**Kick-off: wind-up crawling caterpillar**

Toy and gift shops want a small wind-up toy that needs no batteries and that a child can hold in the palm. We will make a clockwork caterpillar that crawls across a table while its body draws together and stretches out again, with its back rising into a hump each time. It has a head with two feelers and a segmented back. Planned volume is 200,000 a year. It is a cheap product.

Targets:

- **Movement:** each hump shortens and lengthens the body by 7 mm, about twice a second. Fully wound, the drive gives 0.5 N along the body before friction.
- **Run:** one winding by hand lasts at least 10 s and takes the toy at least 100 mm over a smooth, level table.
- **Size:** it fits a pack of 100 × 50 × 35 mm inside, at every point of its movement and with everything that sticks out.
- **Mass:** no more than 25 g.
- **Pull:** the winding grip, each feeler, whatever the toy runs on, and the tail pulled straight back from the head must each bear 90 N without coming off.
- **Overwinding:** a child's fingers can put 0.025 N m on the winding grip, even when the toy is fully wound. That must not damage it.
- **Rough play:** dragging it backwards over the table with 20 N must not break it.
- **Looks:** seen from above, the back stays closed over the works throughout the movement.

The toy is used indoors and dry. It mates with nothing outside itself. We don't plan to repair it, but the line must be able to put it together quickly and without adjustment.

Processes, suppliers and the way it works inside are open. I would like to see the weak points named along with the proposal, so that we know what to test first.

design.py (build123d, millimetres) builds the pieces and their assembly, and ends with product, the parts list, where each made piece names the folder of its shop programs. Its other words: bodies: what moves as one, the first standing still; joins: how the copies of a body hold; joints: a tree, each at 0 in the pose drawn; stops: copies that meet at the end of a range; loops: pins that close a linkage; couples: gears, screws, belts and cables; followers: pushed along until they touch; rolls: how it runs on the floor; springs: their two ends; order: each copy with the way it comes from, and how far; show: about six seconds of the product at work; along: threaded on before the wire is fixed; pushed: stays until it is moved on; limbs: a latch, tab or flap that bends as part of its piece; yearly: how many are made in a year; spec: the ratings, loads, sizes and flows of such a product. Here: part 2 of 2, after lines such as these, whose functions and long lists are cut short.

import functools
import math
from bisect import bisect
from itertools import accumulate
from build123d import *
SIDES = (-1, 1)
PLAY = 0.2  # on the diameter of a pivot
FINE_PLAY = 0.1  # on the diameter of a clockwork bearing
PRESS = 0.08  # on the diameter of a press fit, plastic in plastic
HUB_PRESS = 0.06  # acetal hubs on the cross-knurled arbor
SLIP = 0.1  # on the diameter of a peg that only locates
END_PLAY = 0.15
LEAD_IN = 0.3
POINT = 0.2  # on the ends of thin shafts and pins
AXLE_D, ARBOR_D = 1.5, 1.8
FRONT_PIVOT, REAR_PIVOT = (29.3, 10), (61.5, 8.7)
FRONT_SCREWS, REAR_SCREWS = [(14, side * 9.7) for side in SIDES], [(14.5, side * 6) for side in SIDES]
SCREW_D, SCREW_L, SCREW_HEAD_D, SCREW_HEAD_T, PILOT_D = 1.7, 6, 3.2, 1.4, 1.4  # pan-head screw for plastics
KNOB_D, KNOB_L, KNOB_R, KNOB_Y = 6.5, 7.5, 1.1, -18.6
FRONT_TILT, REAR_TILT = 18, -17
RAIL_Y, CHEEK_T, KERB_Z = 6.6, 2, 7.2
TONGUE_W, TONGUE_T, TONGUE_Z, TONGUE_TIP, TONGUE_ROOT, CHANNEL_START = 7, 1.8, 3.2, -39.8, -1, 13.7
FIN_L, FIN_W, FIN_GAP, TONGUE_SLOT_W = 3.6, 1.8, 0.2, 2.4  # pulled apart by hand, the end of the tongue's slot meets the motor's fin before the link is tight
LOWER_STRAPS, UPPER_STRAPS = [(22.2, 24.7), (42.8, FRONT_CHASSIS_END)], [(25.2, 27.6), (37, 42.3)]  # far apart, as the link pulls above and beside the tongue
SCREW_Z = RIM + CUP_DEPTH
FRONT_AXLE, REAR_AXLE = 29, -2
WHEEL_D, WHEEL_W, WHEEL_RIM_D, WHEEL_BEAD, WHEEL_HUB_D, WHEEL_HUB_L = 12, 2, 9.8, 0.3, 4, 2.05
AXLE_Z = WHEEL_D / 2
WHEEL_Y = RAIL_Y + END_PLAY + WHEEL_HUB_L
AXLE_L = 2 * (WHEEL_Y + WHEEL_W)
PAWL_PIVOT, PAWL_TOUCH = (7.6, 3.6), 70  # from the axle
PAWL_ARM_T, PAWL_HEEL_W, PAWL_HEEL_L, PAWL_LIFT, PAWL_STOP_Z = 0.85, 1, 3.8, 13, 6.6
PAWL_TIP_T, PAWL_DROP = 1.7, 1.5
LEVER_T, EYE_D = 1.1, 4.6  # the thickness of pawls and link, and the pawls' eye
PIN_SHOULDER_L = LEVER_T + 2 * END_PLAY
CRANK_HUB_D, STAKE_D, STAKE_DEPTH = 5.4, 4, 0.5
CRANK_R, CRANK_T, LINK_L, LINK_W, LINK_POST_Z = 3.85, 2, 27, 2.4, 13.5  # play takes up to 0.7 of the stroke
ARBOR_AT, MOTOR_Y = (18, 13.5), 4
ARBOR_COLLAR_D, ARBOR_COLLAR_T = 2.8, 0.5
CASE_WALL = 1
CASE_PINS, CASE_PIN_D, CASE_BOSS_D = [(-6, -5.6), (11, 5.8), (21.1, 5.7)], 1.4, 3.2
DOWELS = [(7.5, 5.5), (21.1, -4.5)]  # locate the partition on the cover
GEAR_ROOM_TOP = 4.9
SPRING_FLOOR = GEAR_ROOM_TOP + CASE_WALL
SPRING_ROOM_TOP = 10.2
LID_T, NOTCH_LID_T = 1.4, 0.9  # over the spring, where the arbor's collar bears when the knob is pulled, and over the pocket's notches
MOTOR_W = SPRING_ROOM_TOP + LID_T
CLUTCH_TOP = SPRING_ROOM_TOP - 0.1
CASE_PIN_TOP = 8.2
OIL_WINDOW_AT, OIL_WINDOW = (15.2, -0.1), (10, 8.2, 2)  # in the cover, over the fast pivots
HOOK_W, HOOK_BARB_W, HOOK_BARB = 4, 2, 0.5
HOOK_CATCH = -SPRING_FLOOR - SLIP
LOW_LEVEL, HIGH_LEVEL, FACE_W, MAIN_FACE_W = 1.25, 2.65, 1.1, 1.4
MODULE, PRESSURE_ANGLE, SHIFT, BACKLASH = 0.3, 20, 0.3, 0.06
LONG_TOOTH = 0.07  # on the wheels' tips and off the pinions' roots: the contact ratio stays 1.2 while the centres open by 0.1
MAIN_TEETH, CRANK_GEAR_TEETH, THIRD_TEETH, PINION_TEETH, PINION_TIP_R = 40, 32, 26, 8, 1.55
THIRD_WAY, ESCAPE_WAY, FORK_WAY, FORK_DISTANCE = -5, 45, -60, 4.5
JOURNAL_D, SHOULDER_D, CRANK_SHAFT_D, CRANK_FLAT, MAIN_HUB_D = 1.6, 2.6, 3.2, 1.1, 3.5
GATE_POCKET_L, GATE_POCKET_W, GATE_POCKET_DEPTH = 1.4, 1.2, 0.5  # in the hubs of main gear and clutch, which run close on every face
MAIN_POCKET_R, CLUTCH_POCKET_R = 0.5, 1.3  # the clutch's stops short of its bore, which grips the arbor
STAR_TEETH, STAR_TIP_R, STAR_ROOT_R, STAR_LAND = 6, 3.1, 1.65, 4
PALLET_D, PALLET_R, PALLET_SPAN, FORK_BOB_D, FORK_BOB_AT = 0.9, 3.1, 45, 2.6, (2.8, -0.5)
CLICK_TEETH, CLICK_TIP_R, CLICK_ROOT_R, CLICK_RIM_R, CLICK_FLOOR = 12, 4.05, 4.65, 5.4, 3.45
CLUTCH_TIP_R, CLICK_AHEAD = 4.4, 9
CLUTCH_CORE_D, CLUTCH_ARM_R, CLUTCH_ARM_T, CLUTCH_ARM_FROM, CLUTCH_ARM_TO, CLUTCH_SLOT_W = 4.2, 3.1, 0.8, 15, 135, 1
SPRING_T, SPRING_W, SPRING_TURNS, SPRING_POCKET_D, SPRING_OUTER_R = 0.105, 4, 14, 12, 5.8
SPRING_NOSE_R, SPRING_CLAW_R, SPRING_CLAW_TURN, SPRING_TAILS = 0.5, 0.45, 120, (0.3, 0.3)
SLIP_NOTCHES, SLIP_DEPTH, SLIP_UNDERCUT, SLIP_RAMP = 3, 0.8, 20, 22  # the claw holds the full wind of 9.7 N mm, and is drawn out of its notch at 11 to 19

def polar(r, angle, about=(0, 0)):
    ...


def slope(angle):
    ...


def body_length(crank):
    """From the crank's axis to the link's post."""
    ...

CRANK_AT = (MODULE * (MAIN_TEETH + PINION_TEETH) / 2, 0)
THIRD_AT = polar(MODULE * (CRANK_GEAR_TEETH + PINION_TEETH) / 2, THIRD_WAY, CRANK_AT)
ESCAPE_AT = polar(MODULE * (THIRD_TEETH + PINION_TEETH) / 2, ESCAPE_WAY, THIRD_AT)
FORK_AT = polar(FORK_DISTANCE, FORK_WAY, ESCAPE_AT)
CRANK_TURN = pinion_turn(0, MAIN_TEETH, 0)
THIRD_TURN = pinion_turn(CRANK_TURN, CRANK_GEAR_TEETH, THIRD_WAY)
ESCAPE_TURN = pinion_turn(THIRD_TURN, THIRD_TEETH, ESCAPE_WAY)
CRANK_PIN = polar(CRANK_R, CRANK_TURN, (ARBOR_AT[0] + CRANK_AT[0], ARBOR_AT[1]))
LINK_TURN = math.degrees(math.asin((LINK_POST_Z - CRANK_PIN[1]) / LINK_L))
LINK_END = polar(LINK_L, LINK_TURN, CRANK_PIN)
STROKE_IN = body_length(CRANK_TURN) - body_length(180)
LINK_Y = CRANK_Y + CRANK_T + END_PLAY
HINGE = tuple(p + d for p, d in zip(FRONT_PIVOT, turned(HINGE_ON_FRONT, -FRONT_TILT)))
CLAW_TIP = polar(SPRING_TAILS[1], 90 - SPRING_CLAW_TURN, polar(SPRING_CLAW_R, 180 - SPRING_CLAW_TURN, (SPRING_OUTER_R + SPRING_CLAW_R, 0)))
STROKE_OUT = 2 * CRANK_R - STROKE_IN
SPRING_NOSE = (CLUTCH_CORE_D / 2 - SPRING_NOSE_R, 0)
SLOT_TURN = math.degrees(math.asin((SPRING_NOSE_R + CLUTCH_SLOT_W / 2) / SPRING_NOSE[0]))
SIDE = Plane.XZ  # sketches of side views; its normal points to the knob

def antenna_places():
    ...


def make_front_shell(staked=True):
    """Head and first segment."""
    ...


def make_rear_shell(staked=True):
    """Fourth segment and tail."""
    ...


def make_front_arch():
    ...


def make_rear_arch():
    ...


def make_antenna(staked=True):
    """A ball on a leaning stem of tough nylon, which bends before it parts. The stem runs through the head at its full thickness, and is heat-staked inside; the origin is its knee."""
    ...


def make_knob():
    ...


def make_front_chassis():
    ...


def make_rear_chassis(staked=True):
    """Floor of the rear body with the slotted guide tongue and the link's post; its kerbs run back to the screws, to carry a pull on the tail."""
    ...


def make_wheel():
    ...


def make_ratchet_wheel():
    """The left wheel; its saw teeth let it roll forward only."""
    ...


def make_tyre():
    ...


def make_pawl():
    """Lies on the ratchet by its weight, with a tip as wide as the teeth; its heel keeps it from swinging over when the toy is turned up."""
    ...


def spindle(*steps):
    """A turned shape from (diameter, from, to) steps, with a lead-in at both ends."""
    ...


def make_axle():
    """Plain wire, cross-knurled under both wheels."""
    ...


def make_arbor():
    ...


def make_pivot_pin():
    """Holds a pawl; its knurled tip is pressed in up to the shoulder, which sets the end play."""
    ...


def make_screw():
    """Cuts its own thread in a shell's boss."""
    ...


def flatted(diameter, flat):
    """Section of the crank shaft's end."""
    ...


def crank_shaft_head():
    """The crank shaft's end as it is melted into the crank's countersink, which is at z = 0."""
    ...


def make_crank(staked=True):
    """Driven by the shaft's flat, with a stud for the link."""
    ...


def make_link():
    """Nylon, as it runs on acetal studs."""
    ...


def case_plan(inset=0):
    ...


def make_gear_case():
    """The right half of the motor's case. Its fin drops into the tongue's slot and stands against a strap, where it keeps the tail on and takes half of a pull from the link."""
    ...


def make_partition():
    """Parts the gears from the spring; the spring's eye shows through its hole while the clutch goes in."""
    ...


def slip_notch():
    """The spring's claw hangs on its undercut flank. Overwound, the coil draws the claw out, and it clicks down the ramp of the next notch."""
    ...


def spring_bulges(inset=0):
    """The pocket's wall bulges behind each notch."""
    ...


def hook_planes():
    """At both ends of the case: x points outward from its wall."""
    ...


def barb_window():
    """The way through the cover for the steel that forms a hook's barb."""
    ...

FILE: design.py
def make_spring_cover():
    """The left half of the motor's case, and the cup that holds the spring from the moment it leaves the winder; z = 0 lies on the partition."""
    depth = SPRING_ROOM_TOP - SPRING_FLOOR
    with BuildPart() as hook:
        with BuildSketch(Plane.XY.offset(CASE_WALL)), Locations((0.02, 0)):
            Rectangle(CASE_WALL + 0.1, HOOK_W, align=(Align.MIN, Align.CENTER))
        extrude(amount=HOOK_CATCH - 1.2 - CASE_WALL, taper=0.6)
        with BuildSketch(SIDE):
            Polygon((0.3, HOOK_CATCH), (-HOOK_BARB, HOOK_CATCH), (-HOOK_BARB, HOOK_CATCH - 0.3), (0.3, HOOK_CATCH - 1.2), align=None)
        extrude(amount=HOOK_BARB_W / 2, both=True)
        Box(0.6, HOOK_W - 0.2, CASE_WALL, align=(Align.CENTER, Align.CENTER, Align.MIN))
    with BuildPart() as drum:
        r, top = SPRING_POCKET_D / 2 + CASE_WALL, MOTOR_W - SPRING_FLOOR
        with BuildSketch(SIDE):
            Polygon((0, CASE_WALL), (r - 0.05, CASE_WALL), (r - 0.1, top - CASE_WALL), (r - 0.1 - CASE_WALL, top), (0, top), align=None)
        revolve(axis=Axis.Z)
    with BuildPart() as cover:
        with BuildSketch():
            add(case_plan())
            with Locations(OIL_WINDOW_AT):
                RectangleRounded(*OIL_WINDOW, mode=Mode.SUBTRACT)
        extrude(amount=CASE_WALL)
        add(drum.part)
        extrude(Plane.XY.offset(CASE_WALL) * spring_bulges(), depth + NOTCH_LID_T - CASE_WALL, taper=0.6)
        with Locations(*CASE_PINS):
            Cylinder(CASE_BOSS_D / 2, CASE_PIN_TOP - SPRING_FLOOR, align=(Align.CENTER, Align.CENTER, Align.MIN))
            Hole((CASE_PIN_D - PRESS) / 2)
        with Locations(*DOWELS):
            Hole((CASE_PIN_D + SLIP) / 2)
        with BuildSketch(SIDE):  # the pocket, with a lead-in
            r = SPRING_POCKET_D / 2
            Polygon((0, 0), (r + POINT, 0), (r, POINT), (r - depth * slope(0.6), depth), (0, depth), align=None)
        revolve(axis=Axis.Z, mode=Mode.SUBTRACT)
        with BuildSketch(), PolarLocations(0, SLIP_NOTCHES):
            add(slip_notch())
        extrude(amount=depth, mode=Mode.SUBTRACT)
        Hole((ARBOR_D + FINE_PLAY) / 2)
        Cylinder(ARBOR_COLLAR_D / 2 + END_PLAY, SPRING_ROOM_TOP + ARBOR_COLLAR_T - SPRING_FLOOR, align=(Align.CENTER, Align.CENTER, Align.MIN), mode=Mode.SUBTRACT)
        with Locations(*hook_planes()):
            add(hook.part)
            add(barb_window(), mode=Mode.SUBTRACT)
    return cover.part


def gear_outline(teeth):
    """Involute teeth, the first on +x; pinions are shifted outward, with radial flanks below the base circle, and wheels inward."""
    pinion = teeth == PINION_TEETH
    shift = SHIFT if pinion else -SHIFT
    pitch = MODULE * teeth / 2
    base, root = pitch * math.cos(math.radians(PRESSURE_ANGLE)), pitch - MODULE * (1.25 - shift) - (LONG_TOOTH if pinion else 0)
    tip = PINION_TIP_R if pinion else pitch + MODULE * (1 + shift) + LONG_TOOTH
    thickness = MODULE * (math.pi / 2 + 2 * shift * slope(PRESSURE_ANGLE)) - BACKLASH / 2
    involute = lambda r: math.sqrt(max(r / base, 1) ** 2 - 1) - math.acos(min(base / r, 1))
    half = lambda r: math.degrees(thickness / 2 / pitch + involute(pitch) - involute(r))
    radii = (max(base, root), (max(base, root) + tip) / 2, tip)
    edges = []
    for turn in (360 * k / teeth for k in range(teeth)):
        rising, falling = [polar(r, turn - half(r)) for r in radii], [polar(r, turn + half(r)) for r in radii[::-1]]
        following = polar(radii[0], turn + 360 / teeth - half(radii[0]))
        gap = [falling[-1], polar(root, turn + half(base)), polar(root, turn + 360 / teeth - half(base)), following] if base > root else [falling[-1], following]
        edges += [Edge.make_three_point_arc(*rising), Edge.make_line(rising[-1], falling[0]), Edge.make_three_point_arc(*falling)]
        edges += [Edge.make_line(a, b) for a, b in zip(gap, gap[1:])]
    return Face(Wire(edges))


LOW_SHOULDER, HIGH_SHOULDER = CASE_WALL + 0.1, GEAR_ROOM_TOP - 0.1
JOURNALS = (JOURNAL_D, 0.1, SPRING_FLOOR - 0.1)


def gate_pocket(start, level):
    """A notch in a hub's lower end, from that radius outward along +y; it keeps the gate's vestige behind the thrust face."""
    with BuildPart() as pocket:
        with Locations((0, start, level)):
            Box(GATE_POCKET_W, GATE_POCKET_L, GATE_POCKET_DEPTH, align=(Align.CENTER, Align.MIN, Align.MIN))
    return pocket.part


def make_main_gear():
    """Turns freely on the arbor, with its teeth over its bore so that it can't cock; the clutch drives it by the ratchet inside its rim."""
    pitch = 360 / CLICK_TEETH
    with BuildPart() as gear:
        add(spindle((MAIN_HUB_D, LOW_SHOULDER, CLICK_FLOOR - 0.1)))
        extrude(Plane.XY.offset(HIGH_LEVEL - 0.05) * gear_outline(MAIN_TEETH), MAIN_FACE_W)
        with Locations((0, 0, HIGH_LEVEL)):
            Cylinder(CLICK_RIM_R, HIGH_SHOULDER - HIGH_LEVEL, align=(Align.CENTER, Align.CENTER, Align.MIN))
        with BuildSketch(Plane.XY.offset(CLICK_FLOOR)):
            Polygon(*[polar(r, CLUTCH_ARM_TO + CLICK_AHEAD + pitch * (k + part)) for k in range(CLICK_TEETH) for r, part in ((CLICK_ROOT_R, 0), (CLICK_TIP_R, 0), (CLICK_TIP_R, 0.12))], align=None)
        extrude(amount=2, mode=Mode.SUBTRACT)
        add(gate_pocket(MAIN_POCKET_R, LOW_SHOULDER), mode=Mode.SUBTRACT)
        Hole((ARBOR_D + FINE_PLAY) / 2)
    return gear.part


def make_crank_gear(staked=True):
    """Second shaft of the train; its end is heat-staked over the crank, outside the case."""
    end = flatted(CRANK_SHAFT_D, CRANK_FLAT)
    stock = crank_shaft_head().cut(extrude(end, STAKE_DEPTH)).volume / end.area
    with BuildPart() as gear:
        add(spindle(JOURNALS))
        with Locations((0, 0, -PLAY)):
            Cylinder(CRANK_SHAFT_D / 2, LOW_LEVEL + PLAY, align=(Align.CENTER, Align.CENTER, Align.MIN))
        extrude(Plane.XY.offset(-PLAY) * end, -CRANK_T if staked else -CRANK_T - stock)
        if staked:
            add(Pos(Z=-PLAY - CRANK_T) * crank_shaft_head())
        with Locations((0, 0, LOW_SHOULDER)):
            Cylinder(CRANK_SHAFT_D / 2 + 0.5, FACE_W, align=(Align.CENTER, Align.CENTER, Align.MIN))
        extrude(Plane.XY.offset(LOW_LEVEL) * gear_outline(CRANK_GEAR_TEETH), FACE_W)
        extrude(Plane.XY.offset(LOW_LEVEL + FACE_W) * gear_outline(PINION_TEETH), HIGH_SHOULDER - LOW_LEVEL - FACE_W)
    return gear.part


def make_third_wheel():
    with BuildPart() as gear:
        add(spindle(JOURNALS, (SHOULDER_D, HIGH_LEVEL, HIGH_SHOULDER)))
        extrude(Plane.XY.offset(LOW_SHOULDER) * gear_outline(PINION_TEETH), HIGH_LEVEL - LOW_SHOULDER)
        extrude(Plane.XY.offset(HIGH_LEVEL) * gear_outline(THIRD_TEETH), FACE_W)
    return gear.part


def make_escape_wheel():
    """A star that rocks the fork."""
    pitch = 360 / STAR_TEETH
    points = ((STAR_TIP_R, -STAR_LAND / 2), (STAR_TIP_R, STAR_LAND / 2), (STAR_ROOT_R, pitch / 2))
    with BuildPart() as wheel:
        add(spindle(JOURNALS, (SHOULDER_D, LOW_SHOULDER, LOW_LEVEL)))
        with BuildSketch(Plane.XY.offset(LOW_LEVEL)):
            Polygon(*[polar(r, FORK_WAY - ESCAPE_TURN + pitch * k + turn) for k in range(STAR_TEETH) for r, turn in points], align=None)
        extrude(amount=FACE_W)
        extrude(Plane.XY.offset(LOW_LEVEL + FACE_W) * gear_outline(PINION_TEETH), HIGH_SHOULDER - LOW_LEVEL - FACE_W)
    return wheel.part


def make_fork():
    """Two pallets and a bob, whose inertia sets the pace; -x points to the escape wheel."""
    star = (-FORK_DISTANCE, 0)
    with BuildPart() as fork:
        add(spindle(JOURNALS))
        with Locations((0, 0, LOW_SHOULDER)):
            Cylinder(SHOULDER_D / 2 - 0.2, LOW_LEVEL + FACE_W - LOW_SHOULDER, align=(Align.CENTER, Align.CENTER, Align.MIN))
        with BuildSketch(Plane.XY.offset(LOW_LEVEL)):
            for side in SIDES:
                pallet, elbow = polar(PALLET_R, side * PALLET_SPAN, star), polar(PALLET_R + 1.2, side * PALLET_SPAN, star)
                for a, b in ((pallet, elbow), (elbow, (0.3, 0))):
                    with Locations(((a[0] + b[0]) / 2, (a[1] + b[1]) / 2)):
                        SlotCenterToCenter(math.dist(a, b), PALLET_D, rotation=math.degrees(math.atan2(b[1] - a[1], b[0] - a[0])))
        extrude(amount=FACE_W)
        with BuildSketch(Plane.XY.offset(LOW_LEVEL)):
            SlotCenterPoint((FORK_BOB_AT[0] / 2, FORK_BOB_AT[1] / 2), FORK_BOB_AT, 1.6)
            with Locations(FORK_BOB_AT):
                Circle(FORK_BOB_D / 2)
        extrude(amount=2.8)
        with Locations((0, 0, LOW_LEVEL + FACE_W)):
            Cylinder(SHOULDER_D / 2 - 0.2, HIGH_SHOULDER - LOW_LEVEL - FACE_W, align=(Align.CENTER, Align.CENTER, Align.MIN))
    return fork.part


CLUTCH_Z = CLICK_FLOOR + 0.1


def make_clutch():
    """Sits on the arbor: two arms that click in the main gear, and the slotted core of the spring."""
    inner, outer, core = CLUTCH_ARM_R, CLUTCH_ARM_R + CLUTCH_ARM_T, CLUTCH_CORE_D / 2
    tip, heel = CLUTCH_ARM_TO, CLUTCH_ARM_TO - 15
    with BuildSketch() as arm:
        with BuildLine():
            Polyline(polar(inner, CLUTCH_ARM_FROM), polar(core - 0.3, CLUTCH_ARM_FROM + 5), polar(core - 0.3, -15), polar(outer, -5))
            RadiusArc(polar(outer, -5), polar(outer, heel), -outer)
            Polyline(polar(outer, heel), polar(CLUTCH_TIP_R, tip), polar(inner, tip))
            RadiusArc(polar(inner, tip), polar(inner, CLUTCH_ARM_FROM), inner)
        make_face()
    with BuildSketch() as slot:  # the spring's hook nests on its rounded side
        with Locations(Rot(0, 0, -SLOT_TURN)):
            Rectangle(CLUTCH_CORE_D, CLUTCH_SLOT_W, align=(Align.MIN, Align.CENTER))
        Polygon(SPRING_NOSE, polar(1, -90 - SLOT_TURN, SPRING_NOSE), (core, -core), (core + 0.1, 0), align=None)
        with Locations(SPRING_NOSE):
            Circle(SPRING_NOSE_R - 0.01, mode=Mode.SUBTRACT)
    with BuildPart() as clutch:
        with BuildSketch(Plane.XY.offset(CLUTCH_Z)):
            Circle(core)
            with PolarLocations(0, 2):
                add(arm.sketch)
        extrude(amount=HIGH_SHOULDER - CLUTCH_Z)
        with BuildSketch(SIDE):  # pointed, to enter the spring's eye
            end = core - (CLUTCH_TOP - HIGH_SHOULDER) * slope(0.6)
            Polygon((0, HIGH_SHOULDER), (core, HIGH_SHOULDER), (end, CLUTCH_TOP - LEAD_IN), (end - POINT, CLUTCH_TOP), (0, CLUTCH_TOP), align=None)
        revolve(axis=Axis.Z)
        extrude(Plane.XY.offset(SPRING_FLOOR + 0.1) * slot.sketch, SPRING_ROOM_TOP, mode=Mode.SUBTRACT)
        add(gate_pocket(CLUTCH_POCKET_R, CLUTCH_Z), mode=Mode.SUBTRACT)
        Hole((ARBOR_D - HUB_PRESS) / 2)
    return clutch.part


def spring_path():
    """The strip's middle line from its inner end: a length is a straight, (angle, radius) a bend, to the left if both are positive."""
    nose = SPRING_NOSE_R + SPRING_T / 2 + 0.02
    first, halves = SPRING_NOSE[0] + nose, 2 * SPRING_TURNS
    step = (SPRING_OUTER_R - first) / halves
    coils = [(180, first + step * (k + 0.5)) for k in range(halves)]
    return [SPRING_TAILS[0], (90 + SLOT_TURN, nose), *coils, (-SPRING_CLAW_TURN, -SPRING_CLAW_R), SPRING_TAILS[1]]


def spring_start():
    """Where the strip's inner end lies, and its heading."""
    tail, (_, nose) = spring_path()[:2]
    return polar(-tail, -SLOT_TURN, polar(nose, -90 - SLOT_TURN, SPRING_NOSE)), -SLOT_TURN


def make_mainspring():
    at, heading = spring_start()
    edges = []
    across = lambda point, way, side: polar(side * SPRING_T / 2, way + 90, point)
    edges.append(Edge.make_line(across(at, heading, -1), across(at, heading, 1)))
    for move in spring_path():
        if isinstance(move, tuple):
            angle, radius = move
            centre = polar(radius, heading + 90, at)
            edges += [Edge.make_three_point_arc(*[polar(radius + side * SPRING_T / 2, heading - 90 + angle * part, centre) for part in (0, 0.5, 1)]) for side in SIDES]
            at, heading = polar(radius, heading - 90 + angle, centre), heading + angle
        else:
            edges += [Edge.make_line(across(at, heading, side), across(polar(move, heading, at), heading, side)) for side in SIDES]
            at = polar(move, heading, at)
    edges.append(Edge.make_line(across(at, heading, -1), across(at, heading, 1)))
    with BuildPart() as spring:
        extrude(Face(Wire(edges)), SPRING_W, dir=(0, 0, 1))
    return spring.part


def across(x, y, z, turn=0):
    """A place whose z points to the knob's side, turned as seen from there."""
    return Location((x, y, z), (90, 0, turn))


def in_motor(place=(0, 0), level=0, turn=0):
    return across(ARBOR_AT[0] + place[0], MOTOR_Y - level, ARBOR_AT[1] + place[1], turn)


AXLES = (FRONT_AXLE, REAR_PIVOT[0] + REAR_AXLE)
PAWLS = [(x + PAWL_PIVOT[0], AXLE_Z + PAWL_PIVOT[1]) for x in AXLES]
SCREWS = [*FRONT_SCREWS, *[(REAR_PIVOT[0] + x, y) for x, y in REAR_SCREWS]]
FLIP = Rot(180, 0, 0)

if __name__ == "__main__":
    antenna, wheel, ratchet_wheel, tyre, axle, pawl = make_antenna(), make_wheel(), make_ratchet_wheel(), make_tyre(), make_axle(), make_pawl()
    pivot_pin, screw = make_pivot_pin(), make_screw()
    assembly = Compound(children=[
        Location((0, 0, 0)) * make_front_chassis(),  # Front chassis-1
        Location((0, 0, 0)) * make_front_shell(),  # Front shell-1
        Location((FRONT_PIVOT[0], 0, FRONT_PIVOT[1]), (0, FRONT_TILT, 0)) * make_front_arch(),  # Front arch-1
        Location((REAR_PIVOT[0], 0, REAR_PIVOT[1]), (0, REAR_TILT, 0)) * make_rear_arch(),  # Rear arch-1
        Location((REAR_PIVOT[0], 0, 0)) * make_rear_shell(),  # Rear shell-1
        Location((REAR_PIVOT[0], 0, 0)) * make_rear_chassis(),  # Rear chassis-1
        *[place * antenna for place in antenna_places()],  # Antenna
        across(ARBOR_AT[0], KNOB_Y, ARBOR_AT[1]) * make_knob(),  # Knob-1
        in_motor() * make_gear_case(),  # Gear case-1
        in_motor(level=GEAR_ROOM_TOP) * make_partition(),  # Partition-1
        in_motor(level=SPRING_FLOOR) * make_spring_cover(),  # Spring cover-1
        in_motor() * make_arbor(),  # Arbor-1
        in_motor() * make_clutch(),  # Clutch-1
        in_motor(level=SPRING_FLOOR + END_PLAY) * make_mainspring(),  # Mainspring-1
        in_motor() * make_main_gear(),  # Main gear-1
        in_motor(CRANK_AT, turn=CRANK_TURN) * make_crank_gear(),  # Crank gear-1
        in_motor(THIRD_AT, turn=THIRD_TURN) * make_third_wheel(),  # Third wheel-1
        in_motor(ESCAPE_AT, turn=ESCAPE_TURN) * make_escape_wheel(),  # Escape wheel-1
        in_motor(FORK_AT, turn=FORK_WAY) * make_fork(),  # Fork-1
        in_motor(CRANK_AT, -PLAY - CRANK_T, CRANK_TURN) * make_crank(),  # Crank-1
        across(CRANK_PIN[0], LINK_Y + LEVER_T, CRANK_PIN[1], LINK_TURN) * make_link(),  # Link-1
        *[across(x, AXLE_L / 2, AXLE_Z) * axle for x in AXLES],  # Axle
        *[across(x, -WHEEL_Y, AXLE_Z) * ratchet_wheel for x in AXLES],  # Ratchet wheel
        *[across(x, WHEEL_Y, AXLE_Z) * FLIP * wheel for x in AXLES],  # Wheel
        *[across(x, y, AXLE_Z) * tyre for x in AXLES for y in (-WHEEL_Y, WHEEL_Y + WHEEL_W)],  # Tyre
        *[across(x, -RAIL_Y - END_PLAY, z) * pawl for x, z in PAWLS],  # Pawl
        *[across(x, -RAIL_Y, z) * pivot_pin for x, z in PAWLS],  # Pivot pin
        *[Pos(x, y, SCREW_Z) * FLIP * screw for x, y in SCREWS],  # Screw
    ])


def made(name, material, finish, **more):
    return {name: {"folder": name.lower().replace(" ", "_"), "material": material, "finish": finish, **more}}


def hinge(name, on, moves, at, y=0, **more):
    """All hinges lie across the toy; positive is the way a wheel rolls forward."""
    return {"name": name, "type": "hinge", "on": on, "moves": moves, "at": [at[0], y, at[1]], "axis": [0, -1, 0], **more}


def put(copy, way=None, travel=10):
    return {"put": [copy], "from": way, "travel": travel} if way else {"put": [copy]}


def undercarriage(n, chassis):
    """A chassis gets its pawl, then the axle with the ratchet wheel on it, then the other wheel."""
    return [
        {"group": f"left wheel {n}", "steps": [put(f"Ratchet wheel-{n}"), put(f"Tyre-{2 * n - 1}", LEFT), put(f"Axle-{n}", RIGHT)]},
        {"group": f"right wheel {n}", "steps": [put(f"Wheel-{n}"), put(f"Tyre-{2 * n}", RIGHT)]},
        {"group": f"undercarriage {n}", "steps": [put(chassis), put(f"Pawl-{n}", LEFT), put(f"Pivot pin-{n}", LEFT), put(f"@left wheel {n}", LEFT, 25), put(f"@right wheel {n}", RIGHT)]},
    ]


def clutch_arm(n, side):
    """The free part of a clutch arm, which bends inward at each click."""
    edge, reach = CLUTCH_CORE_D / 2 + 0.05, CLICK_ROOT_R + 1
    low, high = sorted((side * edge, side * reach))
    return {"name": f"click {n}", "of": "Clutch-1", "box": [[-reach, low, CLUTCH_Z - 0.1], [reach, high, HIGH_SHOULDER + 0.1]], "at": [ARBOR_AT[0] + side * 2.8, MOTOR_Y - CLUTCH_Z - 0.6, ARBOR_AT[1] + side * edge], "axis": LEFT, "range": [0, 9]}


def in_spring_room(place):
    return [ARBOR_AT[0] + place[0], MOTOR_Y - SPRING_FLOOR - END_PLAY - SPRING_W / 2, ARBOR_AT[1] + place[1]]


def crawl(strokes, seconds, steps=8):
    """The rear is drawn up while the front wheels hold; then the rear wheels hold and the front is pushed on."""
    step_up = CRANK_GEAR_TEETH * THIRD_TEETH / PINION_TEETH ** 2
    moves, way, length = [], 0, body_length(CRANK_TURN)
    for k in range(1, strokes * steps + 1):
        crank = -360 * k / steps
        way, length = way + max(body_length(crank) - length, 0), body_length(crank)
        moves.append({"move": {"escape wheel": (crank - CRANK_TURN) * step_up, "roll": way}, "seconds": seconds / strokes / steps, "steady": True})
    return moves


def motor_axis(place):
    return (ARBOR_AT[0] + place[0], ARBOR_AT[1] + place[1])


YELLOW, WHITE, NATURAL, BLACK = "#f2b82a plastic", "white plastic", "#ece6d4 plastic", "black plastic"
ACETAL, STEEL = "acetal (POM)", "cold-heading steel C10C"
LEFT, RIGHT, ABOVE, BELOW = [0, -1, 0], [0, 1, 0], [0, 0, 1], [0, 0, -1]

product = {
    "name": "Wind-up crawling caterpillar",
    "yearly": 200000,
    "pieces": {
        **made("Front shell", "ABS", YELLOW, set=True),
        **made("Rear shell", "ABS", YELLOW, set=True),
        **made("Front arch", "ABS", YELLOW),
        **made("Rear arch", "ABS", YELLOW),
        **made("Front chassis", "PA6", YELLOW),
        **made("Rear chassis", ACETAL, YELLOW, set=True),
        **made("Antenna", "PA6", BLACK, set=True),
        **made("Knob", ACETAL, WHITE),
        **made("Wheel", "ABS", YELLOW),
        **made("Ratchet wheel", "ABS", YELLOW),
        **made("Tyre", "TPE", YELLOW),
        **made("Axle", STEEL, "nickel"),
        **made("Pawl", ACETAL, WHITE),
        **made("Pivot pin", STEEL, "nickel"),
        **made("Crank", ACETAL, WHITE, set=True),
        **made("Link", "PA6", NATURAL),
        **made("Gear case", ACETAL, WHITE),
        **made("Partition", ACETAL, WHITE),
        **made("Spring cover", ACETAL, WHITE),
        **made("Arbor", "bolt steel 23MnB4", "nickel"),
        **made("Clutch", ACETAL, WHITE),
        **made("Mainspring", "stainless spring steel 301", "stainless steel", flexible=True),
        **made("Main gear", "PA6", NATURAL),
        **made("Crank gear", ACETAL, WHITE, set=True),
        **made("Third wheel", "PA6", NATURAL),
        **made("Escape wheel", ACETAL, WHITE),
        **made("Fork", "PA6", NATURAL),
        "Screw": {"bought": f"TAPPING {SCREW_D}x{SCREW_L}"},
    },
    "bodies": {
        "front": ["Front chassis-1", "Front shell-1", "Antenna-1", "Antenna-2", "Gear case-1", "Partition-1", "Spring cover-1", "Mainspring-1", "Pivot pin-1", "Screw-1", "Screw-2"],
        "rear": ["Rear chassis-1", "Rear shell-1", "Pivot pin-2", "Screw-3", "Screw-4"],
        "front arch": ["Front arch-1"],
        "rear arch": ["Rear arch-1"],
        "main gear": ["Main gear-1"],
        "arbor": ["Arbor-1", "Clutch-1", "Knob-1"],
        "crank": ["Crank gear-1", "Crank-1"],
        "third wheel": ["Third wheel-1"],
        "escape wheel": ["Escape wheel-1"],
        "fork": ["Fork-1"],
        "link": ["Link-1"],
        "front wheels": ["Axle-1", "Ratchet wheel-1", "Wheel-1", "Tyre-1", "Tyre-2"],
        "rear wheels": ["Axle-2", "Ratchet wheel-2", "Wheel-2", "Tyre-3", "Tyre-4"],
        "front pawl": ["Pawl-1"],
        "rear pawl": ["Pawl-2"],
    },
    "joins": [
        ["Antenna-1", "Front shell-1", "stake"],
        ["Antenna-2", "Front shell-1", "stake"],
        ["Spring cover-1", "Gear case-1", "snap"],
        ["Spring cover-1", "Gear case-1", "press"],
        ["Front arch-1", "Front shell-1", "snap"],  # a gripper spreads the legs with 3 N and lets the ears close over the pointed pins; they turn freely under the staked heads
        ["Rear arch-1", "Rear shell-1", "snap"],
        ["Clutch-1", "Arbor-1", "press"],
        ["Knob-1", "Arbor-1", "press"],
        ["Crank gear-1", "Crank-1", "stake"],
        ["Pivot pin-1", "Front chassis-1", "press"],
        ["Pivot pin-2", "Rear chassis-1", "press"],
        *[[f"{name}-{n}", f"Axle-{n}", "press"] for n in (1, 2) for name in ("Ratchet wheel", "Wheel")],
        *[[f"Tyre-{2 * n - k}", f"{name}-{n}", "press"] for n in (1, 2) for k, name in ((1, "Ratchet wheel"), (0, "Wheel"))],  # stretched over the rim's bead
    ],
    "joints": [
        hinge("motor", "front", "main gear", ARBOR_AT, MOTOR_Y - HIGH_LEVEL),
        hinge("wind", "main gear", "arbor", ARBOR_AT, MOTOR_Y - HIGH_LEVEL),  # turns clockwise only
        hinge("crank", "front", "crank", motor_axis(CRANK_AT)),
        hinge("third wheel", "front", "third wheel", motor_axis(THIRD_AT)),
        hinge("escape wheel", "front", "escape wheel", motor_axis(ESCAPE_AT)),
        hinge("fork", "front", "fork", motor_axis(FORK_AT), range=[-14, 14]),  # the star drives it 8 each way; how far it can overswing depends on where the star stands
        hinge("link", "crank", "link", CRANK_PIN, LINK_Y + LEVER_T / 2),
        {"name": "stretch", "type": "slide", "on": "front", "moves": "rear", "at": [UPPER_STRAPS[1][0], 0, TONGUE_Z + TONGUE_T / 2], "axis": [1, 0, 0], "range": [-STROKE_IN, STROKE_OUT]},  # the crank ends this range and the arches'; the kerbs and the fin stop a hand just beyond it
        hinge("front arch", "front", "front arch", FRONT_PIVOT, range=[-0.7, 11.6]),
        hinge("rear arch", "rear", "rear arch", REAR_PIVOT, range=[-14.1, 0.8]),
        hinge("front wheels", "front", "front wheels", (AXLES[0], AXLE_Z)),  # both axles turn forward only
        hinge("rear wheels", "rear", "rear wheels", (AXLES[1], AXLE_Z)),
        hinge("front pawl", "front", "front pawl", PAWLS[0], -RAIL_Y - PIN_SHOULDER_L / 2, range=[-PAWL_LIFT, PAWL_DROP]),
        hinge("rear pawl", "rear", "rear pawl", PAWLS[1], -RAIL_Y - PIN_SHOULDER_L / 2, range=[-PAWL_LIFT, PAWL_DROP]),
    ],
    "stops": [
        *[{"joint": f"{end} pawl", "at": -PAWL_LIFT, "between": [f"Pawl-{n}", f"{end.title()} chassis-1"]} for n, end in ((1, "front"), (2, "rear"))],
        {"joint": "stretch", "at": STROKE_OUT + FIN_GAP, "between": ["Rear chassis-1", "Gear case-1"]},
    ],
    "loops": [
        {"between": ["link", "rear"], "at": [LINK_END[0], LINK_Y + LEVER_T / 2, LINK_END[1]], "axis": LEFT},
        {"between": ["front arch", "rear arch"], "at": [HINGE[0], 0, HINGE[1]], "axis": LEFT},
    ],
    # The power runs from the mainspring to the escape wheel; the train is listed the other way, from the wheel that sets its pace
    "couples": [
        {"follows": "third wheel", "drive": "escape wheel", "ratio": -PINION_TEETH / THIRD_TEETH, "between": ["Third wheel-1", "Escape wheel-1"]},
        {"follows": "crank", "drive": "third wheel", "ratio": -PINION_TEETH / CRANK_GEAR_TEETH, "between": ["Crank gear-1", "Third wheel-1"]},
        {"follows": "motor", "drive": "crank", "ratio": -PINION_TEETH / MAIN_TEETH, "between": ["Main gear-1", "Crank gear-1"]},
    ],
    "springs": [{"copy": "Mainspring-1", "from": ["front", in_spring_room(CLAW_TIP)], "to": ["arbor", in_spring_room(SPRING_NOSE)]}],
    "limbs": [clutch_arm(1, 1), clutch_arm(2, -1)],
    "followers": [
        *[{"joint": f"click {n}", "between": [f"click {n}", "Main gear-1"], "toward": -1} for n in (1, 2)],
        {"joint": "fork", "between": ["Fork-1", "Escape wheel-1"], "pushed": True},
        {"joint": "front pawl", "between": ["Pawl-1", "Ratchet wheel-1"], "toward": 1},
        {"joint": "rear pawl", "between": ["Pawl-2", "Ratchet wheel-2"], "toward": 1},
    ],
    "order": [
        {"group": "arbor", "steps": [put("Arbor-1"), put("Clutch-1", RIGHT, 12)]},
        {"group": "motor", "steps": [
            put("Spring cover-1"),
            put("Mainspring-1", RIGHT),  # coiled small in a winder and pushed out of it into the pocket, whose wall then holds it
            put("Partition-1", RIGHT),
            put("@arbor", RIGHT, 35),
            *[put(copy, RIGHT, 12) for copy in ("Main gear-1", "Third wheel-1", "Crank gear-1", "Escape wheel-1", "Fork-1", "Gear case-1")],
            put("Knob-1", LEFT), put("Crank-1", RIGHT),
        ]},
        *undercarriage(1, "Front chassis-1"),
        *undercarriage(2, "Rear chassis-1"),
        {"group": "head", "steps": [put("Front shell-1"), put("Antenna-1", ABOVE), put("Antenna-2", ABOVE), put("Front arch-1", ABOVE, 30)]},
        {"group": "tail", "steps": [put("Rear shell-1"), put("Rear arch-1", ABOVE, 30)]},
        {"group": "back", "steps": [put("@head"), put("@tail", [1, 0, -slope(FRONT_TILT)])]},  # the stubs click into the jaws with about 6 N
        put("@undercarriage 1"),
        put("@undercarriage 2", [1, 0, 0], 30),
        put("@motor", ABOVE, 20),
        put("Link-1", RIGHT),  # over both studs, which are then staked
        put("@back", ABOVE, 25),
        {"put": [f"Screw-{n}" for n in range(1, len(SCREWS) + 1)], "from": BELOW, "travel": 10},
    ],
    "rolls": {"along": [-1, 0, 0], "wheels": [["front wheels", "Tyre-1"], ["front wheels", "Tyre-2"], ["rear wheels", "Tyre-3"], ["rear wheels", "Tyre-4"]]},
    "show": [{"move": {"wind": -720}, "seconds": 1.5}, *crawl(3, 4.5)],
    "spec": {
        "grams": 17,
        "size": [86, 42, 31],
        "work": [{"drive": "crank", "by": "spring", "out": "stretch", "travel": 2 * CRANK_R, "newtons": 0.5, "rated": 1.95}],  # fully wound and before friction, which takes about a third; crawling needs 0.05 N
        "loads": [
            {"on": "Knob-1", "newtons": 90, "way": LEFT},
            {"on": "Antenna-1", "newtons": 90, "way": ABOVE},
            {"on": "Wheel-1", "newtons": 90, "way": RIGHT},
            {"on": "Rear shell-1", "newtons": 90, "way": [1, 0, 0]},  # tail pulled from head
            {"joint": "wind", "newton_metres": 0.025},
        ],
    },
}
